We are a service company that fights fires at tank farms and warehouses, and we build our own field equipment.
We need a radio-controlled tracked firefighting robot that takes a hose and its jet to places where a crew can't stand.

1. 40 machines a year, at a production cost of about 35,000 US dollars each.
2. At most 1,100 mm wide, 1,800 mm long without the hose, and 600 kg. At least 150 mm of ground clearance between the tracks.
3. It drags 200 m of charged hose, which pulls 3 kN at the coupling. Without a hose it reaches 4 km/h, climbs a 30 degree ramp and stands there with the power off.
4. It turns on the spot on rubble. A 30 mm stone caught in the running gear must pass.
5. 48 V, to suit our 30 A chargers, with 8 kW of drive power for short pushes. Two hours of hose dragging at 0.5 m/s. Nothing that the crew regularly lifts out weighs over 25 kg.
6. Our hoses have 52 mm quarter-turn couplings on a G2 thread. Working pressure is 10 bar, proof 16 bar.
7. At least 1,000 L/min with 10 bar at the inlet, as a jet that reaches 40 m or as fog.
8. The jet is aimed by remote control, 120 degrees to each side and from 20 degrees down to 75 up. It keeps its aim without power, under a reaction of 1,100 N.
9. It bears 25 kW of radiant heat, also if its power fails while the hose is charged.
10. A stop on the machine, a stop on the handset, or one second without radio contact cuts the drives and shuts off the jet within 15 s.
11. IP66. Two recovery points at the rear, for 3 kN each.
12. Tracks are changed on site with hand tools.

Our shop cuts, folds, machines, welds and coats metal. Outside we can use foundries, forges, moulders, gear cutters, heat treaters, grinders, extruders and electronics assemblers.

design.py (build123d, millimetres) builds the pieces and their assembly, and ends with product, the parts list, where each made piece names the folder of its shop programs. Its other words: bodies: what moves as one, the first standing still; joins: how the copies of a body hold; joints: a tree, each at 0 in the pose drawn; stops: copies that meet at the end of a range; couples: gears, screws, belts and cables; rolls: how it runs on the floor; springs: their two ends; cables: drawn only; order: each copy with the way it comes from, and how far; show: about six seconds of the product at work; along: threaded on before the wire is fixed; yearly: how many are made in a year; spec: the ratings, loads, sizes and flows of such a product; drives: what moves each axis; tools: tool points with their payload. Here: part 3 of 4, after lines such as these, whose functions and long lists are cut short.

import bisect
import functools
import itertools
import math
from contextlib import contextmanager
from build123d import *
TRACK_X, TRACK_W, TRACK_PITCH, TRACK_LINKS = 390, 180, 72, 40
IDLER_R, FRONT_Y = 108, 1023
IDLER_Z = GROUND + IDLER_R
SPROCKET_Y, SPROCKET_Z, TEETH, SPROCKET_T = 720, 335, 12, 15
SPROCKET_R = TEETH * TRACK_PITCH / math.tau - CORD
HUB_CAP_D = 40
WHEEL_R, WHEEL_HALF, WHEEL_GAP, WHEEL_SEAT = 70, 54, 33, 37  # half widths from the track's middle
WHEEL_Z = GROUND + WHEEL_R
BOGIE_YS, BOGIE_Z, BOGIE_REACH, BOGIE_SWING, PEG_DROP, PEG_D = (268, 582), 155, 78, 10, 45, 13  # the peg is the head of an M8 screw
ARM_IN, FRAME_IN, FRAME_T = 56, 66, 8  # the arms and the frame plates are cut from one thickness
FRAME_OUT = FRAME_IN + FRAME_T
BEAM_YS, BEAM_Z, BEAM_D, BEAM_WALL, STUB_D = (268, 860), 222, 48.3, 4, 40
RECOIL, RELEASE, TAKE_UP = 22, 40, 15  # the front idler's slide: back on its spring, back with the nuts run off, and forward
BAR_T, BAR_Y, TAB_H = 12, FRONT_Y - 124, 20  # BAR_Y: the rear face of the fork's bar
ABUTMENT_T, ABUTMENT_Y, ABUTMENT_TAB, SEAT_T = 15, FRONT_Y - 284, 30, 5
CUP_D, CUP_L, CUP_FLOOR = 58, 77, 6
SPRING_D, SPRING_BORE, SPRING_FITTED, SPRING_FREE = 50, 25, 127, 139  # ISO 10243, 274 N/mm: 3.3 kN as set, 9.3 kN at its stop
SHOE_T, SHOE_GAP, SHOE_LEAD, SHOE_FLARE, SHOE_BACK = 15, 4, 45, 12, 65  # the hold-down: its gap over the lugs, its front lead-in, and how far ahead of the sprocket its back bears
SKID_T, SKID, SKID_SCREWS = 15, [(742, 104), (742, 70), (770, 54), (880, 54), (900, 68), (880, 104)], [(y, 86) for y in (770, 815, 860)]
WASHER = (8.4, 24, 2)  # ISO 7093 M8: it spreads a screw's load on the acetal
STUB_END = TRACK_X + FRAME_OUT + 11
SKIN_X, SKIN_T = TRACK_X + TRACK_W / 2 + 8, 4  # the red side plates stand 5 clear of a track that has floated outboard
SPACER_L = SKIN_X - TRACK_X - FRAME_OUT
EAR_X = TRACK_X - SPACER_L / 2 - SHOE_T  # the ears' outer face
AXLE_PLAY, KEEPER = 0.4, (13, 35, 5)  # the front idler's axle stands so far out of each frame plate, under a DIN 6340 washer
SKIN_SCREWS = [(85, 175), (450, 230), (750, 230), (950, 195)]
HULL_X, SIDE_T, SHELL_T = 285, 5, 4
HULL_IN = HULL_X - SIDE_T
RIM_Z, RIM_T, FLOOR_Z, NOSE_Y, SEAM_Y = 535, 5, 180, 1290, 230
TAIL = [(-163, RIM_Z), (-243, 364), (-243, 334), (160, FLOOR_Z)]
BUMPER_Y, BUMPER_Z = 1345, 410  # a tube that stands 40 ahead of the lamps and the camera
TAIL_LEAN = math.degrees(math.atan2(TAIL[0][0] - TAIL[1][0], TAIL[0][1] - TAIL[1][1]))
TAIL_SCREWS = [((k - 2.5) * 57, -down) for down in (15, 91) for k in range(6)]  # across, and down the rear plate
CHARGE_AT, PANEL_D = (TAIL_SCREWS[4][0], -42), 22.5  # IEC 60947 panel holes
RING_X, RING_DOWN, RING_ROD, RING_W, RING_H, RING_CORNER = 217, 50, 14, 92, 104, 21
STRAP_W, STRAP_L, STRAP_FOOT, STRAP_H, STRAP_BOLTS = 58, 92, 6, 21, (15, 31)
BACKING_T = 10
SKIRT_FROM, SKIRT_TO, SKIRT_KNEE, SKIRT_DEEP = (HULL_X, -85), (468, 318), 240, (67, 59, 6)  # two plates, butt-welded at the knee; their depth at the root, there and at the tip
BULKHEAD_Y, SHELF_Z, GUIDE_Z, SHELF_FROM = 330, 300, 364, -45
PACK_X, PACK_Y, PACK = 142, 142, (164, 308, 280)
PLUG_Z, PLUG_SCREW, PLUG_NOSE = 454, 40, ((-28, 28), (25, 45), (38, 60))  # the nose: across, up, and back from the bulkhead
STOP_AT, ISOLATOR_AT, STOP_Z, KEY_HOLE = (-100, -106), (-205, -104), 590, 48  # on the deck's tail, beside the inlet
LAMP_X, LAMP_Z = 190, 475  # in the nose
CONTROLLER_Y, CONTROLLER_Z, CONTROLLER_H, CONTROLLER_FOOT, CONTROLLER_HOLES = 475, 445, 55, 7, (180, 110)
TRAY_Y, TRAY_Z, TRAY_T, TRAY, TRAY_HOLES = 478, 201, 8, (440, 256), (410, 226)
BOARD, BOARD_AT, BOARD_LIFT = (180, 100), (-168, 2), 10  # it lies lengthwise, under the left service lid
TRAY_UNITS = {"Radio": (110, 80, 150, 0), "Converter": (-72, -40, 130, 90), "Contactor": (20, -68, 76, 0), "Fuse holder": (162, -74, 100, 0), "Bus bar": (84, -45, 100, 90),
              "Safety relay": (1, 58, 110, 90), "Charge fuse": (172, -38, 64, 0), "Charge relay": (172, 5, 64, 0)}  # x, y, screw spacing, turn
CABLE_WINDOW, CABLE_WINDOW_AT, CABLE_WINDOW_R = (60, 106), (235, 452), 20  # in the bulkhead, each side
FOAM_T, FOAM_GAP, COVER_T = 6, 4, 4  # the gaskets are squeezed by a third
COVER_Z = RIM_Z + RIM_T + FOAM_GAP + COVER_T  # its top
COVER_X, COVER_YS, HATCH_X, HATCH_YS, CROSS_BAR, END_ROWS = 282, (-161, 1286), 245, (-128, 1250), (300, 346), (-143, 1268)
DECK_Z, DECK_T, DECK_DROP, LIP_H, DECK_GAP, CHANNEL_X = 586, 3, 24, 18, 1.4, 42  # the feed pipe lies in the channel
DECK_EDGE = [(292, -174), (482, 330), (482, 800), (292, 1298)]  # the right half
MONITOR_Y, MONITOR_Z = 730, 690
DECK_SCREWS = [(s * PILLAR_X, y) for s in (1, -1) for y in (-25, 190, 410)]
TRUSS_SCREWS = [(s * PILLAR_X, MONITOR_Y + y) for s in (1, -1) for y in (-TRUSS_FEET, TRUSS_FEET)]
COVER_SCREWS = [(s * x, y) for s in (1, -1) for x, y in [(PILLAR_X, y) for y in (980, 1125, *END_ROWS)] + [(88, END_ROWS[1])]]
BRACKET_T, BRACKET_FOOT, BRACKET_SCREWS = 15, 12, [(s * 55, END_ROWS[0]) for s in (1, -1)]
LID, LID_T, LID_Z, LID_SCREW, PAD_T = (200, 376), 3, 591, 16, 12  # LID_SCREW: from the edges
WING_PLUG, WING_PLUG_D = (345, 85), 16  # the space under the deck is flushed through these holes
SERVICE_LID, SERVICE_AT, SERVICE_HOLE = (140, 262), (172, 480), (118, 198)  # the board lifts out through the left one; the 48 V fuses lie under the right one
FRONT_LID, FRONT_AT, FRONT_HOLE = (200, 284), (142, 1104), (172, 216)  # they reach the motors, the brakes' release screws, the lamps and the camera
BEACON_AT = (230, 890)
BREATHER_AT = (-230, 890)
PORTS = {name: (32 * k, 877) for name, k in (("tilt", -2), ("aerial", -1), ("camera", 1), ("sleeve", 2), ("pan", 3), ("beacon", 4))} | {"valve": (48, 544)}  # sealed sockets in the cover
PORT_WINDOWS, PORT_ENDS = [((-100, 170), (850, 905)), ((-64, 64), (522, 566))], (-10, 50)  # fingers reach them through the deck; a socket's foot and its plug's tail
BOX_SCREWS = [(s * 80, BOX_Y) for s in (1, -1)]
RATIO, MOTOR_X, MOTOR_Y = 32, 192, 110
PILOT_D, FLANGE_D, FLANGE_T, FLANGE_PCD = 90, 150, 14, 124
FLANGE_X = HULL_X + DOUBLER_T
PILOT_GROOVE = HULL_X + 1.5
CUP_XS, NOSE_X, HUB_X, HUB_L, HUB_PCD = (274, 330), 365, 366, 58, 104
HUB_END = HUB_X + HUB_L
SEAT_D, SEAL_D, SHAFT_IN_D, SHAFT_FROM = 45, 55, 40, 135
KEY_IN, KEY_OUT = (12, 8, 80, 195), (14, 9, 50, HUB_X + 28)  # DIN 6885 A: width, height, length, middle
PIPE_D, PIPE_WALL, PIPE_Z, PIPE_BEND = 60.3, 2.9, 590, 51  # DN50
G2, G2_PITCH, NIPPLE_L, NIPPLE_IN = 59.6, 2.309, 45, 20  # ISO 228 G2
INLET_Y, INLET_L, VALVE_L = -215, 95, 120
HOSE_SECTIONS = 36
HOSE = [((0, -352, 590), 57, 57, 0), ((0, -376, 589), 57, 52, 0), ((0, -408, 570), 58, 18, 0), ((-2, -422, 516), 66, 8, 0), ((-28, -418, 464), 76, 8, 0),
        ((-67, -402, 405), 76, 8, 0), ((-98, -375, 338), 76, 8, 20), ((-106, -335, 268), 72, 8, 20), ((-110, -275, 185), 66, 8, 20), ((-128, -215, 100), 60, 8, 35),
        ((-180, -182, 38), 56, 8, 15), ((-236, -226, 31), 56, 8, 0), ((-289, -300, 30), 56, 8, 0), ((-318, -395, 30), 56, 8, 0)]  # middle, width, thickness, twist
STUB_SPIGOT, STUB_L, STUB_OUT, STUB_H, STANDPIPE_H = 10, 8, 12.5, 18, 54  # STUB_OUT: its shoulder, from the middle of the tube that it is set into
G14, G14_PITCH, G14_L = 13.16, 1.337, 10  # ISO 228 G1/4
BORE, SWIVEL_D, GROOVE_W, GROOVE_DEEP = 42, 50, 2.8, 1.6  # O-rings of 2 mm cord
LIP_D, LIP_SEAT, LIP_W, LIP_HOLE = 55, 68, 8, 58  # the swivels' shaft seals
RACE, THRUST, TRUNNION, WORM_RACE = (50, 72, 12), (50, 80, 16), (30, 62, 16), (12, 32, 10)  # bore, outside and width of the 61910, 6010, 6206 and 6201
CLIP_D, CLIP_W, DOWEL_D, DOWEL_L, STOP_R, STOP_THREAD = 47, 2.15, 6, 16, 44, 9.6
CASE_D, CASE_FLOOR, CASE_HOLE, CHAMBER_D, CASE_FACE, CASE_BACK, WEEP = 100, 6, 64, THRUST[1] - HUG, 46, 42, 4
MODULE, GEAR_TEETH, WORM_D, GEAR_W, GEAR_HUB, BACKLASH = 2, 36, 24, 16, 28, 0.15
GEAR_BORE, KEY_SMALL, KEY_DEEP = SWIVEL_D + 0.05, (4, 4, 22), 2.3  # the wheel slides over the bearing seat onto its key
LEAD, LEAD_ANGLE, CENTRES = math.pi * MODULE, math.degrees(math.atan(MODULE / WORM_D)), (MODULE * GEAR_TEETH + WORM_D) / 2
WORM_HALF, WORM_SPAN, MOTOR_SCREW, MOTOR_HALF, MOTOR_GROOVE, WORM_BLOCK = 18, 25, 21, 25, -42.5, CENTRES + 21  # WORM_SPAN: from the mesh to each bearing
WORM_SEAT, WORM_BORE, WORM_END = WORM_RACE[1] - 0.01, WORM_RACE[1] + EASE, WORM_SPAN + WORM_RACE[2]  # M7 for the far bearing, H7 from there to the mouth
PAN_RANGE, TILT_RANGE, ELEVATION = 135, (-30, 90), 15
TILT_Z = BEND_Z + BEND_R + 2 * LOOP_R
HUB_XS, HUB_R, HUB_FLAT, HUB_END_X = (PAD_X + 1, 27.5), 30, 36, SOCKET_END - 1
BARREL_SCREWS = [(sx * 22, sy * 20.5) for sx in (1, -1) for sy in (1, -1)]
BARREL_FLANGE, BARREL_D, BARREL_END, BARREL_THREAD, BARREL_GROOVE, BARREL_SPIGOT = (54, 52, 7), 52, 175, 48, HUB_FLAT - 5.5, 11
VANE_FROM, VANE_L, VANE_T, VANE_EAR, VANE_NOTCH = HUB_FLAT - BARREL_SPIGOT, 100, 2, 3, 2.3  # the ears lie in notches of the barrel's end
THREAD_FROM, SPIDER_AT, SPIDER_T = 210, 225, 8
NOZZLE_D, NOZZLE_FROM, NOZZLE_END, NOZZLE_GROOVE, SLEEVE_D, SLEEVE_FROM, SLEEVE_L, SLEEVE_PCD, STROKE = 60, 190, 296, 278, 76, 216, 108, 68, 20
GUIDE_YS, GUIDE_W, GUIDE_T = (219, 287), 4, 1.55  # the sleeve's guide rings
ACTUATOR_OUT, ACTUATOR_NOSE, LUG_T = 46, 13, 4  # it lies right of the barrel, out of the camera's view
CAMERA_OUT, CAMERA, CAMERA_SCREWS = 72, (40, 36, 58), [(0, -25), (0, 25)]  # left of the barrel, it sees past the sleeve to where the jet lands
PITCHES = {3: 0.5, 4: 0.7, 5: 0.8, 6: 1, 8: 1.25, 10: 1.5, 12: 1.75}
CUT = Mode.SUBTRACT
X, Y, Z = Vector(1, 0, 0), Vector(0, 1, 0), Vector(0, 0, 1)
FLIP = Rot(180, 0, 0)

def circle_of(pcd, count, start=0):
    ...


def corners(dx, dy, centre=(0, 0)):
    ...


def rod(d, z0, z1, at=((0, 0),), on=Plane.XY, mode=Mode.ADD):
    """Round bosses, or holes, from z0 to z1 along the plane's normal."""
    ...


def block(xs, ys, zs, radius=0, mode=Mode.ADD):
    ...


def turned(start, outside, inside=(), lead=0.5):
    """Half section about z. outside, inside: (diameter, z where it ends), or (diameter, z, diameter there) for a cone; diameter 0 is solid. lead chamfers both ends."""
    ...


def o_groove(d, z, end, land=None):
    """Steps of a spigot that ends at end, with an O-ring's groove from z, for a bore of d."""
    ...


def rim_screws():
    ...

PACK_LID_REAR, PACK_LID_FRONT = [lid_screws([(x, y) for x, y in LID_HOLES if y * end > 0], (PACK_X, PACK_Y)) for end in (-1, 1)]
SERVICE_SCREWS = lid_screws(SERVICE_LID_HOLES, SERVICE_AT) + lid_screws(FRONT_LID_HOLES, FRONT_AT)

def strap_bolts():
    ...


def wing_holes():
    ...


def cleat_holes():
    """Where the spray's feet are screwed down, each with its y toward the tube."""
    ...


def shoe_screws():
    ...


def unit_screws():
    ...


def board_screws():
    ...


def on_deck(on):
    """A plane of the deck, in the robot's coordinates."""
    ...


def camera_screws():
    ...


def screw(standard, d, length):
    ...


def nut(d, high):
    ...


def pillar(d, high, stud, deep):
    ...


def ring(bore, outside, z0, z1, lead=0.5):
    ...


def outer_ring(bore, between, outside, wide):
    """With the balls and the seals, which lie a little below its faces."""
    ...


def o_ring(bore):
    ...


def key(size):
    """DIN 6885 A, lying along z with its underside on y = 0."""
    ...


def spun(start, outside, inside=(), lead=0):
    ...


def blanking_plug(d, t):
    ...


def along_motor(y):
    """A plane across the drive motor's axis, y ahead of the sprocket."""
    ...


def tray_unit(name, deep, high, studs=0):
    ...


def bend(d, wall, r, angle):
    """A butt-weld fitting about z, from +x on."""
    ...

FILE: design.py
def make_hose_coupling():
    with BuildPart() as half:
        revolve(turned(28, [(76, 33), (78, 52), (66, 62), (64, 137, 57), (52, 152)], [(45, 152)], 1.5), Axis.Z)
        with PolarLocations(38, 6, 30):
            with Locations((0, 0, 45)):
                Box(14, 8, 22)  # ribs for the spanner
    return half.part


def make_hose():
    points = [row[0] for row in HOSE]
    marks = [0, *itertools.accumulate(map(math.dist, points, points[1:]))]
    path, sections, across = Edge.make_spline(points, parameters=marks), [], Vector(1, 0, 0)
    for k in range(HOSE_SECTIONS + 1):
        run = marks[-1] * k / HOSE_SECTIONS
        row = min(bisect.bisect(marks, run), len(HOSE) - 1)
        share = (run - marks[row - 1]) / (marks[row] - marks[row - 1])
        wide, thick, twist = [a + (b - a) * share for a, b in zip(HOSE[row - 1][1:], HOSE[row][1:])]
        way = path % (k / HOSE_SECTIONS) if k else Vector(0, -1, 0)
        across = (across - way * across.dot(way)).normalized()
        on = Plane(path @ (k / HOSE_SECTIONS), x_dir=across, z_dir=way)
        sections.append(on.location * Rot(0, 0, twist) * Wire([Edge.make_ellipse(wide / 2, thick / 2)]))
    with BuildPart() as hose:
        add(Solid.make_loft(sections))
        rod(52, -1, 15.5, on=Plane(HOSE[0][0], z_dir=(0, -1, 0)), mode=CUT)
    return hose.part


def make_gearmotor():
    """In the worm's coordinates: a gearbox with a hollow output, and the motor across it. Its pilot holds the worm's near bearing in."""
    face = -CASE_FACE
    with BuildPart() as motor:
        block((-MOTOR_HALF, MOTOR_HALF), (-MOTOR_HALF, MOTOR_HALF), (face - 44, face), 16)
        revolve(turned(face, o_groove(WORM_RACE[1], MOTOR_GROOVE, -WORM_END, WORM_RACE[1] - 0.05)), Axis.Z)
        across = Plane((0, 0, face - 26), z_dir=(0, 1, 0))
        rod(34, 20, 29, on=across)
        revolve(across.location * turned(27, [(50, 82), (50, 88, 40)], lead=0), Axis(across.origin, across.z_dir))
        rod(26, -WORM_END - 1, -WORM_END, mode=CUT)
        rod(16.2, face - 32, -WORM_END, mode=CUT)
        rod(24.4, face - 22.2, face - 11.8, mode=CUT)
        rod(4.5, face - 44, face, circle_of(2 * MOTOR_SCREW, 4), mode=CUT)
    return motor.part


def make_gearmotor_output():
    face = -CASE_FACE
    with BuildPart() as output:
        revolve(turned(face - 30, [(16, face - 22), (24, face - 12), (16, face - 2)], [(8, face - 2)], 0), Axis.Z)
        block((-4, 4), (3.03, 5), (face - 30, face - 2))
    return output.part


def make_actuator():
    with BuildPart() as case:
        revolve(turned(BARREL_END - 120, [(32, BARREL_END), (16, BARREL_END + ACTUATOR_NOSE)], [(0, BARREL_END - 38), (16, BARREL_END - 8), (10.1, BARREL_END + ACTUATOR_NOSE)], 0), Axis.Z)
    return case.part


def make_actuator_rod():
    end = SLEEVE_FROM - LUG_T
    return spun(BARREL_END - 38 + STROKE, [(15.9, BARREL_END - 8), (10, end), (6, end + 12)])


def make_camera():
    wide, high, long = CAMERA
    with BuildPart() as camera:
        block((-10, 10), (-31, 31), (0, 3), 4)
        block((-wide / 2, wide / 2), (-high / 2, high / 2), (0, long), 3)
        rod(17, long, long + 8, [(-wide / 4, 0), (wide / 4, 0)])  # thermal and visible
        rod(11, -10, 0)  # its cable gland
        rod(4.5, 0, 3, CAMERA_SCREWS, mode=CUT)
    return camera.part


# ======================================================================== The parts list
pieces, shapes = {}, {}
STEEL, ALLOY, SHEET_ALLOY, STAINLESS = "mild steel S235", "aluminium 6061-T6", "aluminium 5052-H32", "stainless steel 304"
DARK, RED, WHITE, ZINC, BRIGHT = "#2f2e2c paint", "#d5202a paint", "#ece6e2 paint", "zinc steel", "stainless steel"


def maker(name):
    return globals()["make_" + name.lower().replace(" ", "_").replace("-", "_")]


def made(material, finish, *names, **more):
    for name in names:
        pieces[name] = {"folder": name.lower().replace(" ", "_"), "material": material, "finish": finish, **more}
        shapes[name] = maker(name)


def bought(name, what, shape=None, **more):
    pieces[name] = {"bought": what, **more}
    shapes[name] = shape or maker(name)
    return name


def thread(male, d, pitch, start, end):
    start, end = [(0, 0, p) if isinstance(p, (int, float)) else p for p in (start, end)]
    return {"male": male, "d": d, "pitch": pitch, "from": list(start), "to": list(end)}


def fastener(standard, d, length):
    kind = {"ISO4762": "Cap screw", "ISO7380": "Button screw", "ISO10642": "Countersunk screw", "ISO4017": "Bolt", "DIN6921": "Flange bolt"}[standard]
    own = {"material": "steel", "threads": [thread(True, d, PITCHES[d], 0, -length)]} if standard == "DIN6921" else {}
    return bought(f"{kind} M{d}x{length}", f"{standard} M{d}x{length}", lambda: screw(standard, d, length), finish=BRIGHT, **own)


cap, button, bolt = (functools.partial(fastener, standard) for standard in ("ISO4762", "ISO7380", "ISO4017"))

made(STEEL, DARK, "Hull side", "Doubler", "Rear plate", "Belly", "Rim", "Rim boss", "Bulkhead", "Pack shelf", "Pack guide", "Cross tube", "Stub axle", "Tray boss", "Shoe ear", "Pipe bracket", "Pipe clamp")
made("structural steel S355", DARK, "Frame plate")
made(STEEL, "#4c4b47 paint", "Skirt", "Skirt tip")
made("structural steel S355", ZINC, "Spring cup", "Abutment")
made(STEEL, ZINC, "Backing plate", "Ring strap", "Frame spacer", "Bogie arm", "Fork arm", "Fork bar", "Spring seat", "Short collar", "Long collar", "Bearing sleeve")
made(STEEL, RED, "Truss")
made(SHEET_ALLOY, RED, "Deck", "Deck lip", "Lid", "Lid side", "Service lid", "Service side", "Front lid", "Front side", "Side plate")
made(SHEET_ALLOY, WHITE, "Valve box", "Box lid")
made(SHEET_ALLOY, "aluminium", "Cover", "Tray")
made(ALLOY, "aluminium", "Stop turret")
made("foam", "black foam", "Cover gasket", "Lid gasket", "Service gasket", "Front gasket", "Pack pad")  # closed-cell silicone sponge
made("acetal (POM)", "black plastic", "Skid", "Track shoe", "Tilt bush")
made("steel C45", ZINC, "Frame axle", "Wheel axle", "Sliding axle", "Sprocket hub")
made("alloy steel 42CrMo4", "blackened steel", "Drive shaft")
made("case-hardening steel 16MnCr5", "steel", "Worm")
made("wear steel 450 HB", DARK, "Sprocket")
made(ALLOY, "dark grey aluminium", "Idler", "Road wheel", "Bearing housing", "Plate spacer")
made("phosphor bronze", "phosphor bronze", "Bogie bush")
made("FR4", "green plastic", "Control board")
made(STAINLESS, WHITE, "Feed pipe", "Link pipe", "Nipple", "Inlet nipple", "Riser", "Tilt hub")
made(STAINLESS, BRIGHT, "Spray pipe", "Spray arm", "Spray stub", "Standpipe", "Spray foot")
made(STAINLESS, BRIGHT, "Pan spigot", "Barrel", "Vane", "Cross vane", "Actuator bracket", "Camera bracket", "Spider", "Baffle", "Sleeve lug")

made(ALLOY, WHITE, "Pedestal", "Gear housing", "Pan cover", "Tilt housing", "Tilt cap")
made("aluminium A356", WHITE, "Gooseneck")
made(ALLOY, "black aluminium", "Nozzle body", "Nozzle sleeve")
pieces["Drive shaft"]["threads"] = [thread(True, SEAT_D, 1.5, CUP_XS[0] - 16, CUP_XS[0] - 2), thread(True, STUB_D, 1.5, HUB_END + 11, HUB_END + 1)]
pieces["Stub axle"]["threads"] = [thread(True, STUB_D, 1.5, STUB_END, TRACK_X + FRAME_OUT + 1)]
pieces["Nipple"]["threads"] = [thread(True, G2, G2_PITCH, NIPPLE_L, NIPPLE_L - NIPPLE_IN)]
pieces["Inlet nipple"]["threads"] = [thread(True, G2, G2_PITCH, INLET_L, INLET_L - NIPPLE_IN)]
for name, high in (("Spray stub", STUB_H), ("Standpipe", STANDPIPE_H)):
    pieces[name]["threads"] = [thread(True, G14, G14_PITCH, high, high - G14_L)]
pieces["Barrel"]["threads"] = [thread(True, BARREL_THREAD, 1.5, SPIDER_AT, THREAD_FROM)]
pieces["Nozzle body"]["threads"] = [thread(False, BARREL_THREAD, 1.5, THREAD_FROM, SPIDER_AT)]

bought("Track", "rubber track 180 x 72 x 40, steel cord and drive bars", finish="#34322e rubber", material="rubber", grams=28000)
bought("Spring", f"die spring ISO 10243, extra heavy, {SPRING_D} x {SPRING_BORE}, free length {SPRING_FREE}, solid at 97, 274 N/mm, coated black", lambda: ring(SPRING_BORE, SPRING_D, 0, SPRING_FITTED, 0),
       finish=DARK, material="spring steel", grams=900)
bought("Towing ring", "closed drop-forged lashing D-ring, 14 mm bar, 20 kN", finish=ZINC, material="steel C45")
REDUCER, MOTOR = "bevel-helical reducer 32:1, hollow shaft 40 mm, 450 N m", "brushless motor 48 V 4 kW 3000 rpm with Hall sensors, thermistor and spring brake 20 N m, 24 V 25 W, with release screws"
bought("Reducer case", REDUCER, finish="grey paint", material="aluminium", grams=12000,
       threads=[thread(False, 10, 1.5, (x, y, HULL_IN), (x, y, 260)) for x, y in circle_of(FLANGE_PCD, 6, 30)]
       + [thread(False, 10, 1.5, (x, MOTOR_Y, z), (x, MOTOR_Y - 16, z)) for x, z in corners(132, 132, (0, MOTOR_X))])
bought("Reducer output", REDUCER, finish="steel", material="steel", grams=4500)
bought("Reducer input", REDUCER, finish="steel", material="steel", grams=700)
bought("Drive motor", MOTOR, finish="black paint", material="aluminium", grams=13500)
bought("Drive rotor", MOTOR, finish="steel", material="steel", grams=4500)
TAPER = "taper roller bearing 32009, 45 x 75 x 20"
bought("Taper cup", TAPER, lambda: spun(0, [(75, 15.5)], [(60, 15.5, 68)], 0.8), finish="steel", material="steel", grams=120)
bought("Taper cone", TAPER, lambda: spun(0, [(59.9, 15.5, 67.9), (62, 20)], [(SEAT_D, 20)], 0.8), finish="steel", material="steel", grams=220)
bought("Shaft seal", "double-lip shaft seal 55 x 75 x 8 NBR", lambda: ring(SEAL_D, 75, 0, 8), finish="black rubber", material="rubber NBR", grams=30)
bought("Swivel seal", "double-lip shaft seal 55 x 68 x 8 NBR", lambda: ring(LIP_D, LIP_SEAT, 0, LIP_W), finish="black rubber", material="rubber NBR", grams=18)
bought("Worm wheel", "throated worm wheel, bronze CuSn12, module 2, 36 teeth, for a one-start worm of 24; bore 50 with keyway", finish="phosphor bronze", material="phosphor bronze")
bought("Guide ring", "split PTFE guide ring 60 x 4 x 1.55", lambda: ring(NOZZLE_D - 2 * GUIDE_T, NOZZLE_D, 0, GUIDE_W, 0.2), finish="brown plastic", material="PTFE", flexible=True)
bought("Dowel", f"ISO2338 {DOWEL_D}x{DOWEL_L}", lambda: spun(0, [(DOWEL_D, DOWEL_L)], lead=0.6), finish=BRIGHT)
bought("Locknut", "self-locking bearing nut KM9, M45x1.5", lambda: ring(SEAT_D, 65, 0, 10), finish="steel", material="steel", grams=120, threads=[thread(False, SEAT_D, 1.5, 0, 10)])
bought("Axle nut", "self-locking bearing nut KM8, M40x1.5", lambda: ring(STUB_D, 58, 0, 9), finish="steel", material="steel", grams=85, threads=[thread(False, STUB_D, 1.5, 0, 9)])
for name, size in (("Reducer key", KEY_IN), ("Sprocket key", KEY_OUT), ("Wheel key", KEY_SMALL)):
    bought(name, "parallel key DIN 6885 A %d x %d x %d" % size[:3], functools.partial(key, size), finish="steel", material="steel")
for name, what, (bore, outside, wide), between in (("Wheel bearing", "ball bearing 6205-2RS C4, 25 x 52 x 15", (25, 52, 15), 33.6), ("Worm bearing", "BEARING 6201", WORM_RACE, 18.4),  # all with rubber seals
                                                  ("Swivel bearing", "stainless ball bearing 61910-2RS, 50 x 72 x 12", RACE, 57), ("Thrust bearing", "ball bearing 6010-2RS, 50 x 80 x 16", THRUST, 60),
                                                  ("Trunnion bearing", "ball bearing 6206-2RS, 30 x 62 x 16", TRUNNION, 40)):
    bought(name + " inner", what, functools.partial(ring, bore, between, 0, wide, 0.3), finish="steel", material="steel")
    bought(name + " outer", what, functools.partial(outer_ring, bore, between, outside, wide), finish="steel", material="steel")
for bore in (28, 44, 46, 50, 56, 76, 86):  # stretched 1 to 3% in their grooves
    bought(f"O-ring {bore}x2", f"ORING {bore}x2", functools.partial(o_ring, bore), material="rubber NBR")
bought("Circlip", "stainless circlip DIN 471 50 x 2, a spring clip", finish=BRIGHT, material="stainless spring steel 301", flexible=True)
bought("Sealing washer", "bonded sealing washer M8, 8.7 x 14 x 1, stainless with a rubber lip", lambda: ring(8.7, 14, 0, 1, 0), finish=BRIGHT, material=STAINLESS)
bought("Large washer", "large washer ISO 7093 M8, 8.4 x 24 x 2", lambda: ring(*WASHER[:2], 0, WASHER[2], 0), finish=BRIGHT, material=STAINLESS)
bought("Foot washer", "large washer ISO 7093 M6, 6.4 x 18 x 1.6", lambda: ring(6.4, 18, 0, 1.6, 0), finish=BRIGHT, material=STAINLESS)
bought("Heavy washer", "heavy washer DIN 6340 M12, 13 x 35 x 5, hardened", lambda: ring(*KEEPER[:2], 0, KEEPER[2]), finish=ZINC, material="steel")
bought("Nut M12", "ISO4032 M12", lambda: nut(12, 10.8))
bought("Nut M8", "ISO4032 M8", lambda: nut(8, 6.8))
bought("Nut M6", "ISO4032 M6", lambda: nut(6, 5.2))
bought("Thin nut M12", "ISO4035 M12", lambda: nut(12, 6))
bought("Thin nut M16", "ISO4035 M16", lambda: nut(16, 8))
bought("Actuator nut", "ISO4035 M16x1.5", lambda: nut(16, 8))
bought("Panel nut", "panel nut M22x1.5", lambda: nut(22, 6), finish="black plastic", material="PA6", threads=[thread(False, 22, 1.5, 0, 6)])
bought("Clinch nut", "CLINCH M6")
CONNECTOR = "keyed circular connector, IP67, six poles 5 A, coaxial for the aerial: "
bought("Socket", CONNECTOR + "panel socket M16x1.5 with its seal and leads", finish="brass", material="brass C360", grams=20, threads=[thread(True, 16, 1.5, 0, PORT_ENDS[0]), thread(True, 12, 1, 15, 6)])
bought("Plug", CONNECTOR + "cable plug with its cord grip", lambda: spun(6, [(17, 20), (15, 40), (15, PORT_ENDS[1], 9)], [(12, 15.5), (0, PORT_ENDS[1])]), finish="black plastic", material="PA6", grams=20, threads=[thread(False, 12, 1, 6, 15.5)])
bought("Charging socket", "charging socket 48 V 30 A, two poles and two pilot pins that make last, with cap, IP67", lambda: spun(-34, [(20, -24), (22, 0), (30, 6), (30, 9, 24)]),
       finish="#4a4238 plastic", material="PA6", grams=60, threads=[thread(True, 22, 1.5, 0, -24)])
bought("Spray nozzle", "deflector spray nozzle G1/4 female, all round, 10 L/min at 7 bar, free passage 3 mm", lambda: spun(0, [(19, 16), (19, 22, 8), (6, 38), (6, 42, 18), (18, 44)], [(G14, G14_L + 1), (0, 44)]),
       finish="brass", material="brass C360", threads=[thread(False, G14, G14_PITCH, 0, G14_L + 1)])
bought("Cone nozzle", "full-cone spray nozzle G1/4 female, 120 deg, 10 L/min at 7 bar, free passage 3 mm", lambda: spun(0, [(19, 18), (19, 26, 11)], [(G14, G14_L + 1), (0, 26)]),
       finish="brass", material="brass C360", threads=[thread(False, G14, G14_PITCH, 0, G14_L + 1)])
bought("Spray elbow", "weld-on elbow with cutting ring and nut for 15 mm tube, ISO 8434-1, stainless", finish=BRIGHT, material=STAINLESS)
bought("Spray tee", "socket-weld tee for 15 mm tube, stainless", finish=BRIGHT, material=STAINLESS)
bought("Strainer", "conical inlet strainer DN50, 250 long, slots 2.5 mm, stainless, with its rim gasket", finish=BRIGHT, material=STAINLESS)
bought("Breather", "membrane vent M16x1.5, IP68", lambda: spun(-8, [(16, 0), (21, 9)], lead=0.5), finish="black plastic", material="PA6", threads=[thread(True, 16, 1.5, 0, -8)])
for name, d, t in (("Wing plug", WING_PLUG_D, DECK_T), ("Hub cap", HUB_CAP_D, SKIN_T)):
    bought(name, f"blind grommet for a {d} mm hole in {t} mm sheet", functools.partial(blanking_plug, d, t), finish="black rubber", material="rubber EPDM")
bought("Tube plug", "ribbed end plug for 48.3 x 4 tube", lambda: spun(-15, [(BEAM_D - 2 * BEAM_WALL + 0.05, 0), (BEAM_D, 4)], [(34, 0), (0, 4)], 1), finish="black plastic", material="HDPE")
for name, d, high, stud, deep in (("Deck pillar", 8, DECK_Z - DECK_T - COVER_Z, 12, 15), ("Lid pillar", 8, LID_Z - LID_T - COVER_Z, 12, 15), ("Board pillar", 3, BOARD_LIFT, 5, 6)):
    bought(name, f"hexagon spacer M{d} x {high}, male-female", functools.partial(pillar, d, high, stud, deep), finish=BRIGHT, material=STAINLESS,
           threads=[thread(True, d, PITCHES[d], 0, -stud), thread(False, d, PITCHES[d], high, high - deep)])
bought("Pack", "lithium-ion battery pack 48 V 60 Ah for parallel use, IP67, with protection board, precharged output switch, CAN, thermistor and 150 A fuse", finish="blue plastic", material="aluminium", grams=22000)
bought("Pack plug", "blind-mate battery plug, two poles 48 V 200 A and four signal pins that make last, floating 2 mm", finish="black plastic", material="PA6-GF30", grams=250)
bought("Motor controller", "brushless motor controller 48 V 200 A peak, CAN, with a 24 V enable input", finish="black aluminium", material="aluminium", grams=1900)
bought("Edge trim", "U-section edge protector for 4 mm plate, EPDM", finish="black rubber", material="rubber EPDM")
RADIO = "safety radio receiver and video sender 2.4 GHz, 24 V 15 W, CAN, with two force-guided stop contacts (ISO 13849 PL d) and short-proof camera outputs"
for name, what, size, grams in (("Radio", RADIO, (90, 40), 550), ("Charge fuse", "fuse holder with 40 A 58 V bolt-down fuse", (24, 24, 30), 50),
                                ("Charge relay", "sealed relay 48 V DC 60 A, normally open, coil 12 V", (40, 40, 30), 120),
                                ("Converter", "DC converter 48 V to 24 V 20 A with input fuse", (80, 45), 600),
                                ("Contactor", "sealed contactor 48 V 300 A with precharge and mirror contact, coil 24 V", (66, 62, 28), 450), ("Fuse holder", "fuse holder with 250 A fuse", (36, 24, 50), 150),
                                ("Bus bar", "negative bus bar 300 A", (30, 20, 50), 200), ("Safety relay", "two-channel safety relay 24 V, two force-guided outputs of 10 A", (44, 50), 250)):
    bought(name, what, functools.partial(tray_unit, name, *size), finish="black plastic", material="PA6", grams=grams)
bought("Isolator", "battery isolator switch 48 V 300 A, IP67, with its panel seal", finish="red plastic", material="PA6", grams=250, threads=[thread(True, 22, 1.5, 0, 18)])
STOP = "emergency stop button 22 mm, IP67, with its panel seal and a clip-on block of two break contacts 24 V 10 A"
bought("Stop button", STOP, finish="red plastic", material="PA6", grams=35, threads=[thread(True, 22, 1.5, 0, -18)])
bought("Stop block", STOP, finish="black plastic", material="PA6", grams=35)
bought("Lamp", "work lamp with LEDs, 24 V 20 W, IP67, with its panel seal", lambda: spun(-16, [(16, 0), (50, 14, 76), (76, 36)], [(0, 33), (66, 36)]), finish="aluminium", material="aluminium", grams=280, threads=[thread(True, 16, 2, 0, -16)])
bought("Driving camera", "driving camera 24 V 3 W, IP67, with its panel seal", lambda: spun(-16, [(16, 0), (44, 30), (30, 38)], [(0, 35), (20, 38)]), finish="black aluminium", material="aluminium", grams=140, threads=[thread(True, 16, 2, 0, -16)])
bought("Beacon", "flashing beacon with LEDs, 24 V 6 W, IP67", lambda: spun(-11, [(12, 0), (78, 26), (70, 88, 62), (62, 102, 40), (16, 116, 10)]), finish="#d9705c plastic", material="PC", grams=220, threads=[thread(True, 12, 1.75, 0, -11)])
bought("Camera", "aiming camera, thermal and visible, 24 V 3 W, IP67", finish="black plastic", material="aluminium", grams=150)
bought("Aerial", "whip aerial 2.4 GHz", lambda: spun(-7, [(4, 0), (8, 22), (8, 55, 5)]), finish="light grey plastic", material="PA6", grams=15, threads=[thread(True, 4, 0.7, 0, -7)])
VALVE = "ball valve DN50 PN16, G2, with its fail-safe motor actuator 24 V 20 W, 30 N m, and limit switches: its own capacitor shuts it when the supply drops"
bought("Valve", VALVE, finish=BRIGHT, material=STAINLESS, grams=2400,
       threads=[thread(False, G2, G2_PITCH, (0, s * VALVE_L / 2, 0), (0, s * (VALVE_L / 2 - NIPPLE_IN - 1), 0)) for s in (1, -1)])
bought("Valve ball", VALVE, finish=BRIGHT, material=STAINLESS, grams=600)
bought("Elbow", "butt-weld elbow 90 deg, short radius, 60.3 x 2.9, stainless 304", lambda: bend(PIPE_D, PIPE_WALL, PIPE_BEND, 90), finish=WHITE, material=STAINLESS)
COUPLING = "quarter-turn fire hose coupling 52 mm, both halves, G2 female to hose tail"
bought("Inlet coupling", COUPLING, finish="#55524e aluminium", material="aluminium", threads=[thread(False, G2, G2_PITCH, -NIPPLE_IN, 1)])
bought("Hose coupling", COUPLING, finish="aluminium", material="aluminium")
bought("Hose", "lay-flat fire hose 52 mm", finish="#d9a030 fabric", material="fabric", grams=400)
GEARMOTOR, ACTUATOR = "right-angle gear motor 24 V 65 W, 144 rpm, 2.6 N m, hollow shaft, with encoder, IP67", "linear actuator 24 V 10 W, 300 N, 20 mm stroke, with limit switches, IP67"
bought("Gearmotor", GEARMOTOR, finish=WHITE, material="aluminium", grams=850)
bought("Gearmotor output", GEARMOTOR, finish="steel", material="steel", grams=40)
bought("Actuator", ACTUATOR, finish="black aluminium", material="aluminium", grams=220, threads=[thread(True, 16, 1.5, BARREL_END, BARREL_END + ACTUATOR_NOSE)])
bought("Actuator rod", ACTUATOR, finish=BRIGHT, material=STAINLESS, grams=40, threads=[thread(True, 6, 1, SLEEVE_FROM - LUG_T, SLEEVE_FROM + 8)])


# ======================================================================== Where each piece goes, in the order of assembly
# Every screw and nut goes in with medium thread locker, which also seals the tapped holes that go through, and the pipe threads but the inlet's with sealant
places = {name: [] for name in pieces}
bodies, joins, joints, stops, couples, drives, springs, rolling = {"hull": []}, [], [], [], [], [], [], []
steps = [[]]


def numbers(v):
    return [round(c, 4) + 0.0 for c in Vector(v)]


def facing(place):
    return Plane(place).z_dir


def copy(piece, place, body="hull"):
    places.setdefault(piece, []).append(place)
    name = f"{piece}-{len(places[piece])}"
    bodies.setdefault(body, []).append(name)
    return name


def put(names, way=None, travel=100, **how):
    steps[-1].append({"put": names, **({"from": numbers(way), "travel": travel} if way else {}), **how})
    return names


def fit(piece, *where, body="hull", way=None, travel=100, **how):
    """Copies that go in as one step, from their own +z unless a way is given. Gives the name, or the names."""
    straight = not {"path", "in_place"} & set(how)
    names = put([copy(piece, place, body) for place in where], (way or facing(where[0])) if straight else None, travel, **how)
    return names if len(names) > 1 else names[0]


def screws(piece, on, z, at, body="hull", travel=None):
    return fit(piece, *[on * Pos(x, y, z) for x, y in at], body=body, travel=travel or int(piece.rpartition("x")[2]) + 10)


@contextmanager
def group(name, way=None, travel=200, **how):
    """What is fitted inside this is built aside, and then goes in as one."""
    steps.append([])
    yield
    inside = steps.pop()
    steps[-1].append({"group": name, "steps": inside})
    put(["@" + name], way, travel, **how)


def join(kind, first, *others):
    joins.extend([first, other, kind] for other in others)


def hinge(name, on, at, axis, **more):
    joints.append({"name": name, "type": "hinge", "on": on, "moves": name, "at": numbers(at), "axis": numbers(axis), **more})


def bearing(kind, place, inner_body, outer_body, way, travel=60):
    return put([copy(kind + " inner", place, inner_body), copy(kind + " outer", place, outer_body)], way, travel)


def seal(bore, place, z, body="hull"):
    return fit(f"O-ring {bore}x2", place * Pos(0, 0, z + GROOVE_W / 2), body=body, in_place="opened")


def across(s, x, y, z):
    """On side s, x from the middle: its own z points outboard and its y forward."""
    return Pos(s * x, y, z) * Rot(0, s * 90, 0)


def upright(s, x0, x1, y=0, z=0):
    """A plate drawn in side view, on side s between x0 and x1 from the middle."""
    return Pos(min(s * x0, s * x1), y, z) * Plane.YZ.location


def forward(x, y, z):
    """Its own z points forward and its x to the left, so that its y is up."""
    return Plane((x, y, z), x_dir=-X, z_dir=Y).location


REAR = Pos(0, *TAIL[0]) * Rot(90 - TAIL_LEAN, 0, 0)  # the rear plate's outer face, y up its slope


def weld_hull():
    right = fit("Hull side", upright(1, HULL_IN, HULL_X), way=X)
    belly = fit("Belly", Pos(0, SEAM_Y, FLOOR_Z), way=-X)
    rear = fit("Rear plate", REAR * FLIP, way=-X)
    left = fit("Hull side", upright(-1, HULL_IN, HULL_X), way=-X)
    tubes = fit("Cross tube", *[across(1, 0, y, BEAM_Z) for y in BEAM_YS], across(1, 0, BUMPER_Y, BUMPER_Z), travel=600)
    bosses = fit("Tray boss", *[Pos(x, y, FLOOR_Z + SHELL_T) for x, y in corners(*TRAY_HOLES, (0, TRAY_Y))], travel=400)
    wall = fit("Bulkhead", forward(0, BULKHEAD_Y, 0), way=Z, travel=400)
    shelf = fit("Pack shelf", Pos(0, 0, SHELF_Z - SHELL_T), travel=300)
    guide = fit("Pack guide", Pos(0, 0, GUIDE_Z - SHELL_T), travel=300)
    with group("rim", Z):
        rim = fit("Rim", Pos(0, 0, RIM_Z))
        join("weld", rim, *fit("Rim boss", *[Pos(x, y, RIM_Z + RIM_T) for x, y in rim_screws() + PACK_LID_FRONT]))
        join("weld", rim, *fit("Shoe ear", *[upright(s, EAR_X - FRAME_T, EAR_X, y, z) for s in (1, -1) for y, z in shoe_screws()], way=-Z))
    join("weld", belly, rear, wall, *bosses)
    join("weld", rim, rear, belly, wall)
    for s, side in ((1, right), (-1, left)):
        join("weld", side, belly, rear, wall, shelf, guide, rim, *tubes)
        join("weld", side, *fit("Stub axle", *[across(s, 0, y, BEAM_Z) for y in BEAM_YS]))
        join("weld", fit("Doubler", Plane((s * HULL_X, SPROCKET_Y, SPROCKET_Z), x_dir=Y * s, z_dir=X * s).location, travel=250), side, rim)
        middle = (DECK_EDGE[1][1] + DECK_EDGE[2][1]) / 2
        for end in (1, -1):
            a, b = [Vector(s * x, middle + end * (y - middle), RIM_Z) for x, y in (SKIRT_FROM, SKIRT_TO)]
            at = Plane(a, x_dir=b - a, z_dir=(b - a).cross(Z)).offset(0 if s * end > 0 else -SHELL_T).location
            skirt = fit("Skirt", at, way=X * s, travel=250)
            join("weld", skirt, side, rim)
            join("weld", fit("Skirt tip", at, way=X * s, travel=250), skirt, rim)
    return rear, {1: right, -1: left}, tubes[-1]


def fit_towing_rings(rear):
    backing = fit("Backing plate", REAR * Pos(0, 0, -SHELL_T - BACKING_T), path=[[0, 100, -55], [0, 0, 260]])
    join("glue", backing, rear)  # the screws hold it; it is bedded in sealant, which closes their holes
    screws(button(8, 12), REAR, 0, TAIL_SCREWS)
    for s, name in ((1, "right ring"), (-1, "left ring")):
        at = REAR * Pos(s * RING_X, -RING_DOWN)
        fit("Towing ring", at * Pos(0, 0, RING_ROD / 2 + 0.1), body=name)
        fit("Ring strap", at)
        hinge(name, "hull", (at * Pos(0, 0, RING_ROD / 2 + 0.1)).position, -X, slack=True, range=[0, 130], holds_by="hand")
    screws(bolt(10, 20), REAR, STRAP_FOOT, strap_bolts())


def fit_drive(s, side, wall):
    at, out, shaft, rotor = across(s, 0, SPROCKET_Y, SPROCKET_Z), X * s, f"{side} sprocket", f"{side} rotor"
    with group(f"{side} gearmotor", path=[[-s * 45, 0, 0], [0, 0, 350]]):
        case, output, pinion = put([copy("Reducer case", at), copy("Reducer output", at, shaft), copy("Reducer input", at, rotor)])
        motor = put([copy("Drive motor", at), copy("Drive rotor", at, rotor)], Y)
        screws(cap(10, 25), at * along_motor(MOTOR_Y).location, 12, corners(132, 132))
    with group(f"{side} final drive", out, 200):
        housing = fit("Bearing housing", at)
        cones = []
        for place, way in ((at * Pos(0, 0, CUP_XS[1]), out), (at * Pos(0, 0, CUP_XS[0] + 20) * FLIP, -out)):
            cup, cone = put([copy("Taper cup", place), copy("Taper cone", place, shaft)], way)
            join("press", cup, housing)
            cones.append(cone)
        join("press", fit("Shaft seal", at * Pos(0, 0, NOSE_X - 9)), housing)
        join("press", fit("Drive shaft", at, body=shaft, travel=250), *cones)
        fit("Locknut", at * Pos(0, 0, CUP_XS[0] - 10), body=shaft, way=-out, travel=150)
        fit("Reducer key", at * Pos(0, SHAFT_IN_D / 2 - 5, KEY_IN[3]), body=shaft, way=Y)
        fit("Sprocket key", at * Pos(0, SEAT_D / 2 - 5.5, KEY_OUT[3]), body=shaft, way=Y)
        seal(86, at, PILOT_GROOVE)
    screws(bolt(10, 45), at, FLANGE_X + FLANGE_T, circle_of(FLANGE_PCD, 6, 30))
    join("glue", case, wall)  # the bolts hold it; it is bedded in flange sealant, which closes their holes
    hinge(shaft, "hull", (s * TRACK_X, SPROCKET_Y, SPROCKET_Z), -X)
    hinge(rotor, "hull", (s * MOTOR_X, SPROCKET_Y + MOTOR_Y, SPROCKET_Z), Y)
    couples.append({"follows": rotor, "drive": shaft, "ratio": s * RATIO, "between": [pinion, output], "unit": True})
    drives.append({"joint": shaft, "by": motor, "rated": 365, "peak": 450, "speed": 560, "brake": True})  # 12.7 N m x 32 x 0.9; the controllers cap the motors' 730 at the reducer's 450; 4.9 km/h


def fit_sprocket(s, side):
    at, shaft = across(s, 0, SPROCKET_Y, SPROCKET_Z), f"{side} sprocket"
    with group(f"{side} sprocket wheel", X * s):
        fit("Sprocket hub", at, body=shaft)
        sprocket = fit("Sprocket", at * Pos(0, 0, TRACK_X), body=shaft)
        screws(bolt(10, 30), at, TRACK_X + SPROCKET_T / 2, circle_of(HUB_PCD, 6), shaft)
    fit("Axle nut", at * Pos(0, 0, HUB_END), body=shaft)
    return sprocket


def fit_wheel(piece, collar_piece, at, name, carrier, way=None):
    """A wheel with its two bearings, the sleeve between them and their collars."""
    with group(name, way or facing(at)):
        wheel = fit(piece, at, body=name)
        for place in (at, at * FLIP):
            join("press", bearing("Wheel bearing", place * Pos(0, 0, WHEEL_SEAT), carrier, name, facing(place))[1], wheel)
            fit(collar_piece, place, body=carrier)
            if place is at:
                fit("Bearing sleeve", at * FLIP, body=carrier)
    hinge(name, carrier, at.position, -X)
    return wheel


def fit_bogie(s, name, y):
    pivot, out, wheels = across(s, TRACK_X, y, BOGIE_Z), X * s, []
    hubs = [across(s, TRACK_X, y + way * BOGIE_REACH, WHEEL_Z) for way in (-1, 1)]

    def fit_arm(way):
        place = pivot if way > 0 else pivot * FLIP
        with group(f"{name} {'outer' if way > 0 else 'inner'} arm", out * way):
            arm = fit("Bogie arm", upright(s, TRACK_X + way * ARM_IN, TRACK_X + way * (ARM_IN + FRAME_T), y, BOGIE_Z), body=name)
            join("press", fit("Bogie bush", place, body=name), arm)
        return arm

    hinge(name, "hull", pivot.position, X, range=[-BOGIE_SWING, BOGIE_SWING], holds_by="load")
    with group(name, out):
        arm = fit_arm(-1)
        fit("Wheel axle", *hubs, body=name)
        fit(fastener("DIN6921", 12, 25), *[hub * FLIP * Pos(0, 0, ARM_IN + FRAME_T) for hub in hubs], body=name)
        for hub, which in zip(hubs, ("rear", "front")):
            wheels.append((f"{name} {which} wheel", fit_wheel("Road wheel", "Short collar", hub, f"{name} {which} wheel", name)))
        fit_arm(1)
        fit(fastener("DIN6921", 12, 25), *[hub * Pos(0, 0, ARM_IN + FRAME_T) for hub in hubs], body=name)
    return arm, wheels


def fit_tensioner(s, side, frame):
    """A spring behind the fork holds the front idler against the track. Its recoil frees 40 mm of track, which lets a stone of 40 mm pass a wheel.
    The rated pull in reverse takes 6 mm of it, and only the motors' uncapped peak all; the shoes keep the slack track on the teeth.
    The nuts on the abutment's bolt set it, and follow as the track wears; run right back, they free 73 mm, and the horns pass over the idler with 63."""
    fork, nuts, out, at = f"{side} fork", f"{side} tension nuts", X * s, across(s, TRACK_X, FRONT_Y, IDLER_Z)
    line = lambda y: forward(s * TRACK_X, y, IDLER_Z)
    degrees = lambda travel: round(travel / PITCHES[12] * 360)
    seat_y = BAR_Y - 6 + CUP_L - CUP_FLOOR - SPRING_FITTED
    joints.append({"name": nuts, "type": "screw", "on": "hull", "moves": nuts, "at": numbers(line(seat_y).position), "axis": numbers(Y), "pitch": PITCHES[12],
                   "range": [degrees(SPRING_FITTED - SPRING_FREE - RELEASE), degrees(TAKE_UP)]})
    joints.append({"name": fork, "type": "slide", "on": "hull", "moves": fork, "at": numbers(at.position), "axis": numbers(Y), "range": [-RELEASE, TAKE_UP], "after": {nuts: degrees(RECOIL - RELEASE)}})
    with group(f"{side} tensioner", out):
        bar = fit("Fork bar", line(BAR_Y), body=fork)
        join("weld", fit("Spring cup", line(BAR_Y - 6), body=fork), bar)
        for way in (1, -1):
            join("weld", fit("Fork arm", upright(s, TRACK_X + way * ARM_IN, TRACK_X + way * (ARM_IN + FRAME_T), FRONT_Y, IDLER_Z), body=fork, way=out * way), bar)
        idler = fit_wheel("Idler", "Short collar", at, f"{side} front idler", fork, Y)
        pin = fit("Sliding axle", at, body=fork, travel=160)
        spring = fit("Spring", line(seat_y), body=fork, way=-Y)
        fit("Spring seat", line(seat_y), body=nuts, way=-Y, travel=150)
        with group(f"{side} adjuster", -Y):
            fit("Abutment", line(ABUTMENT_Y))
            fit(bolt(12, 120), line(ABUTMENT_Y) * FLIP, travel=140)
            fit("Thin nut M12", line(seat_y - SEAT_T - 10.8 - 6), body=nuts)
            fit("Nut M12", line(seat_y - SEAT_T - 10.8), body=nuts)
    springs.append({"copy": spring, "from": [nuts, [s * TRACK_X, seat_y, IDLER_Z]], "to": [fork, [s * TRACK_X, seat_y + SPRING_FITTED, IDLER_Z]]})
    stops.extend({"joint": fork, "at": end, "between": [pin, frame]} for end in (-RELEASE, TAKE_UP))
    return idler


def fit_hold_down(s):
    """It goes on after the track, and comes off to change it."""
    at, outer = lambda x: [across(s, x, y, z) for y, z in shoe_screws()], TRACK_X + SPACER_L / 2
    fit("Track shoe", upright(s, EAR_X, EAR_X + SHOE_T), way=X * s, travel=150)
    fit("Plate spacer", *at(EAR_X + SHOE_T), travel=150)
    fit("Track shoe", upright(s, outer, outer + SHOE_T), way=X * s)
    fit("Large washer", *at(outer + SHOE_T))
    fit(cap(8, 65), *at(outer + SHOE_T + WASHER[2]), travel=150)


def fit_running_gear(s, side):
    out, flange_bolt = X * s, fastener("DIN6921", 12, 25)
    pins_at = [across(s, TRACK_X, 0, IDLER_Z)] + [across(s, TRACK_X, y, BOGIE_Z) for y in BOGIE_YS]

    def fit_plate(way):
        plate = fit("Frame plate", upright(s, TRACK_X + way * FRAME_IN, TRACK_X + way * FRAME_OUT))
        inside = lambda off, y, z: across(-s * way, -way * TRACK_X - FRAME_IN + off, y, z)
        fit("Skid", upright(s, TRACK_X + way * (FRAME_IN - SKID_T), TRACK_X + way * FRAME_IN), way=-out * way)
        fit("Large washer", *[inside(SKID_T, y, z) for y, z in SKID_SCREWS], travel=30)
        fit(button(8, 25), *[inside(SKID_T + WASHER[2], y, z) for y, z in SKID_SCREWS])
        return plate, fit(cap(8, 8), *[inside(0, y, BOGIE_Z - PEG_DROP) for y in BOGIE_YS])

    with group(f"{side} inner frame", out):
        frame, pegs = fit_plate(-1)
        fit("Frame axle", *pins_at)
        fit(flange_bolt, *[at * FLIP * Pos(0, 0, FRAME_OUT) for at in pins_at])
    sprocket = fit_sprocket(s, side)
    fit("Frame spacer", *[across(s, TRACK_X, y, BEAM_Z) for y in BEAM_YS], travel=160)
    wheels = [(f"{side} rear idler", fit_wheel("Idler", "Long collar", pins_at[0], f"{side} rear idler", "hull"))]
    for y, peg, which in zip(BOGIE_YS, pegs, ("rear", "front")):
        arm, pair = fit_bogie(s, f"{side} {which} bogie", y)
        stops.extend({"joint": f"{side} {which} bogie", "at": end, "between": [arm, peg]} for end in (-BOGIE_SWING, BOGIE_SWING))
        wheels += pair
    wheels.append((f"{side} front idler", fit_tensioner(s, side, frame)))
    with group(f"{side} outer frame", out):
        fit_plate(1)
    fit(flange_bolt, *[at * Pos(0, 0, FRAME_OUT) for at in pins_at])
    fit("Axle nut", *[across(s, TRACK_X + FRAME_OUT, y, BEAM_Z) for y in BEAM_YS])
    idler_at = across(s, TRACK_X, FRONT_Y, IDLER_Z)
    for end in (idler_at, idler_at * FLIP):
        fit("Heavy washer", end * Pos(0, 0, FRAME_OUT + AXLE_PLAY), body=f"{side} fork", travel=30)
        fit(flange_bolt, end * Pos(0, 0, FRAME_OUT + AXLE_PLAY + KEEPER[2]), body=f"{side} fork")
    track = fit("Track", Pos(s * TRACK_X, 0, 0) * Plane.YZ.location, in_place="wound")
    fit_hold_down(s)
    fit("Plate spacer", *[across(s, TRACK_X + FRAME_OUT, y, z) for y, z in SKIN_SCREWS])
    fit("Side plate", upright(s, SKIN_X, SKIN_X + SKIN_T), way=out)
    fit(button(8, 35), *[across(s, SKIN_X + SKIN_T, y, z) for y, z in SKIN_SCREWS])
    fit("Hub cap", across(s, SKIN_X + SKIN_T, SPROCKET_Y, SPROCKET_Z), travel=20)
    for name, wheel in wheels:
        ratio = SPROCKET_R / (IDLER_R if "idler" in name else WHEEL_R)
        couples.append({"follows": name, "drive": f"{side} sprocket", "between": [wheel, sprocket], "belt": track, "ratio": round(ratio, 3)})
    next(j for j in joints if j["name"] == f"{side} fork")["holds_by"] = [wheels[-1][1], track]  # the spring presses the idler into the track
    rolling.append(list(wheels[0]))


def fit_electrics():
    tray = Pos(0, TRAY_Y, TRAY_Z + TRAY_T)
    for s in (1, -1):
        wall = Plane((s * HULL_IN, CONTROLLER_Y, CONTROLLER_Z), x_dir=Y, z_dir=-X * s).location
        fit("Motor controller", wall, path=[[-s * 60, 0, 0], [0, 0, 250]])
        fit(cap(5, 12), *[wall * Pos(x, y, CONTROLLER_FOOT) for x, y in corners(*CONTROLLER_HOLES)], path=[[-s * 60, 0, 0], [0, 0, 250]])
        fit("Edge trim", forward(s * CABLE_WINDOW_AT[0], BULKHEAD_Y, CABLE_WINDOW_AT[1]), in_place="wound")
        plug = forward(s * PACK_X, BULKHEAD_Y, PLUG_Z) * Rot(0, 180, 0)
        fit("Pack plug", plug, path=[[0, -60, 0], [0, 0, 200]])
        fit(cap(4, 8), *[plug * Pos(x, 0, 4) for x in (-PLUG_SCREW, PLUG_SCREW)], path=[[0, -60, 0], [0, 0, 200]])
    with group("electrics tray", Z, 400):
        fit("Tray", Pos(0, TRAY_Y, TRAY_Z))
        for name, (x, y, _, turn) in TRAY_UNITS.items():
            fit(name, tray * Pos(x, y) * Rot(0, 0, turn))
        screws(cap(5, 12), tray, 4, unit_screws())
        fit("Board pillar", *[tray * Pos(x, y) for x, y in board_screws()])
        fit("Control board", tray * Pos(*BOARD_AT, BOARD_LIFT) * Rot(0, 0, 90))
        screws(button(3, 6), tray, BOARD_LIFT + 1.6, board_screws())
    screws(cap(6, 16), tray, 0, corners(*TRAY_HOLES))
    fit("Charging socket", REAR * Pos(*CHARGE_AT))
    fit("Panel nut", REAR * Pos(*CHARGE_AT, -SHELL_T - BACKING_T) * FLIP, path=[numbers(facing(REAR) * -90), [0, 0, 200]])
    fit("Lamp", *[forward(x, NOSE_Y, LAMP_Z) for x in (-LAMP_X, LAMP_X)])
    fit("Driving camera", forward(0, NOSE_Y, LAMP_Z))
    fit("Thin nut M16", *[forward(x, NOSE_Y - SHELL_T, LAMP_Z) * FLIP for x in (-LAMP_X, 0, LAMP_X)], path=[[0, -70, 0], [0, 0, 150]])

def close_hull():
    top, under = Pos(0, 0, COVER_Z), Pos(0, 0, COVER_Z - COVER_T)
    fit("Cover gasket", Pos(0, 0, RIM_Z + RIM_T))
    with group("cover", Z):
        cover = fit("Cover", under)
        join("weld", cover, fit("Stop turret", top * Pos(*STOP_AT)))
        stem = fit("Stop button", Pos(*STOP_AT, STOP_Z))
        fit("Panel nut", Pos(*STOP_AT, STOP_Z - COVER_T) * FLIP)
        join("snap", fit("Stop block", Pos(*STOP_AT, STOP_Z), way=-Z), stem)
        fit("Isolator", under * Pos(*ISOLATOR_AT), way=-Z)
        fit("Panel nut", top * Pos(*ISOLATOR_AT))
        fit("Lid pillar", *[top * Pos(x, y) for x, y in PACK_LID_REAR + SERVICE_SCREWS])
        fit("Deck pillar", *[top * Pos(x, y) for x, y in BOX_SCREWS])
        fit("Sealing washer", *[under * Pos(x, y) * FLIP for x, y in BOX_SCREWS])
        fit("Nut M8", *[under * Pos(x, y) * FLIP for x, y in PACK_LID_REAR + SERVICE_SCREWS], *[under * Pos(x, y, -1) * FLIP for x, y in BOX_SCREWS])
        fit("Socket", *[top * Pos(x, y) for x, y in PORTS.values()])
        fit("Breather", top * Pos(*BREATHER_AT))
        for gasket, (x, y) in (("Lid gasket", (PACK_X, PACK_Y)), ("Service gasket", SERVICE_AT), ("Front gasket", FRONT_AT)):
            join("glue", cover, *fit(gasket, *[top * Pos(s * x, y) for s in (1, -1)]))
    screws(button(8, 12), top, 0, COVER_SCREWS)
    bracket = fit("Pipe bracket", forward(0, END_ROWS[0] - BRACKET_T / 2, COVER_Z), way=Z)
    screws(button(8, 25), top, BRACKET_FOOT, BRACKET_SCREWS)
    fit("Lid pillar", *[top * Pos(x, y) for x, y in PACK_LID_FRONT])
    fit("Deck pillar", *[top * Pos(x, y) for x, y in DECK_SCREWS + TRUSS_SCREWS])
    with group("deck", Z):
        deck = fit("Deck", Pos(0, 0, DECK_Z - DECK_T))
        lips = [fit("Deck lip", Plane((s * CHANNEL_X, DECK_EDGE[0][1], DECK_Z - DECK_DROP - DECK_T - LIP_H / 2), x_dir=Z * s, z_dir=Y).location, way=-Z) for s in (1, -1)]
        join("weld", deck, *lips)
        join("weld", *lips)
        for on in wing_holes():
            fit("Wing plug", on_deck(on), travel=20)
        for on in cleat_holes():
            join("press", deck, fit("Clinch nut", on_deck(on.offset(-DECK_T)) * FLIP, travel=30))
        fit("Beacon", Pos(*BEACON_AT, DECK_Z))
        fit("Thin nut M12", Pos(*BEACON_AT, DECK_Z - DECK_T) * FLIP)
    screws(button(8, 16), Pos(), DECK_Z, DECK_SCREWS)
    return bracket


def fit_worm(line, housing, far, axis, carrier, gear, turn, can):
    """The worm and its motor, along line, for a wheel that is turned by turn. can: which way round the motor lies."""
    name, spun_on, back = f"{axis} worm", line * Rot(0, 0, -GEAR_TEETH * turn), -facing(line)
    with group(name, back, 100, lead=round(LEAD, 4), at=numbers(line.position)):  # the near bearing is pressed on by its inner ring, with the worm's far end on the anvil
        worm = fit("Worm", spun_on, body=name)
        near = bearing("Worm bearing", line * Pos(0, 0, -WORM_END), name, carrier, back)
        join("press", worm, near[0])
    join("press", housing, far[1])
    with group(f"{axis} motor", back, 60):
        motor = put([copy("Gearmotor", line * Rot(0, 0, can), carrier), copy("Gearmotor output", spun_on, name)])
        seal(28, line, MOTOR_GROOVE, carrier)
    screws(cap(4, 50), line * FLIP, CASE_FACE + 44, [(0, MOTOR_SCREW), (0, -MOTOR_SCREW)], carrier)
    hinge(name, carrier, line.position, -back)
    couples.append({"follows": name, "drive": axis, "ratio": -GEAR_TEETH, "between": [worm, gear]})
    return motor


def fit_far_bearing(line, axis, carrier):
    """It can't pass the wheel later."""
    return bearing("Worm bearing", line * Pos(0, 0, WORM_SPAN), f"{axis} worm", carrier, -facing(line), 100)


def fit_nozzle(hub):
    """hub: the tilt axis, x to the right and y along the jet."""
    line = hub * forward(0, 0, 0)
    jet, side = facing(line), line * Rot(0, 0, 90)
    rod_line = side * Pos(0, ACTUATOR_OUT)
    with group("barrel", jet):
        barrel = fit("Barrel", line, body="tilt")
        join("weld", barrel, fit("Actuator bracket", side * Pos(0, 0, BARREL_END), body="tilt"), fit("Camera bracket", line * Pos(0, 0, BARREL_END), body="tilt"))
        for piece, turn in (("Vane", 0), ("Cross vane", 90)):
            fit(piece, line * Pos(0, 0, VANE_FROM) * Rot(0, 0, turn) * Rot(90, 0, 0) * Pos(0, 0, -VANE_T / 2), body="tilt", way=-jet, travel=120)
        case, ram = put([copy("Actuator", rod_line, "tilt"), copy("Actuator rod", rod_line, "sleeve")], -jet)
        fit("Actuator nut", rod_line * Pos(0, 0, BARREL_END + LUG_T), body="tilt")
        for z in (BARREL_GROOVE, THREAD_FROM - GROOVE_W):
            seal(44, line, z, "tilt")
    screws(cap(4, 14), line, HUB_FLAT + BARREL_FLANGE[2], BARREL_SCREWS, "tilt")
    with group("nozzle", jet):
        fit("Nozzle body", line, body="tilt")
        seal(56, line, NOZZLE_GROOVE, "tilt")
        fit("Guide ring", *[line * Pos(0, 0, y + 0.1) for y in GUIDE_YS], body="tilt", in_place="opened")
        fit("Spider", line * Pos(0, 0, SPIDER_AT), body="tilt", way=-jet)
        fit("Baffle", line, body="tilt")
        screws(cap(6, 20), line * FLIP, -SPIDER_AT, [(0, 0)], "tilt")
    with group("nozzle sleeve", jet):
        fit("Nozzle sleeve", side, body="sleeve")
        fit("Sleeve lug", side * Pos(0, 0, SLEEVE_FROM - LUG_T), body="sleeve", way=-jet)
        screws(button(4, 10), side * Rot(0, 180, 0), LUG_T - SLEEVE_FROM, circle_of(SLEEVE_PCD, 3, 30), "sleeve")
    fit("Nut M6", rod_line * Pos(0, 0, SLEEVE_FROM), body="sleeve")
    fit("Camera", line * Pos(CAMERA_OUT, 0, BARREL_END + LUG_T), body="tilt")
    screws(cap(4, 8), line, BARREL_END + LUG_T + 3, camera_screws(), "tilt")
    joints.append({"name": "sleeve", "type": "slide", "on": "tilt", "moves": "sleeve", "at": numbers((line * Pos(0, 0, SLEEVE_FROM)).position), "axis": numbers(jet), "range": [-STROKE, 0]})
    stops.extend({"joint": "sleeve", "at": end, "between": [ram, case]} for end in (-STROKE, 0))
    drives.append({"joint": "sleeve", "by": [case, ram], "rated": 300, "peak": 400, "speed": 6, "brake": True})


BASE = Pos(0, MONITOR_Y, MONITOR_Z)
HUB = BASE * Pos(0, 0, TILT_Z) * Rot(ELEVATION, 0, 0)
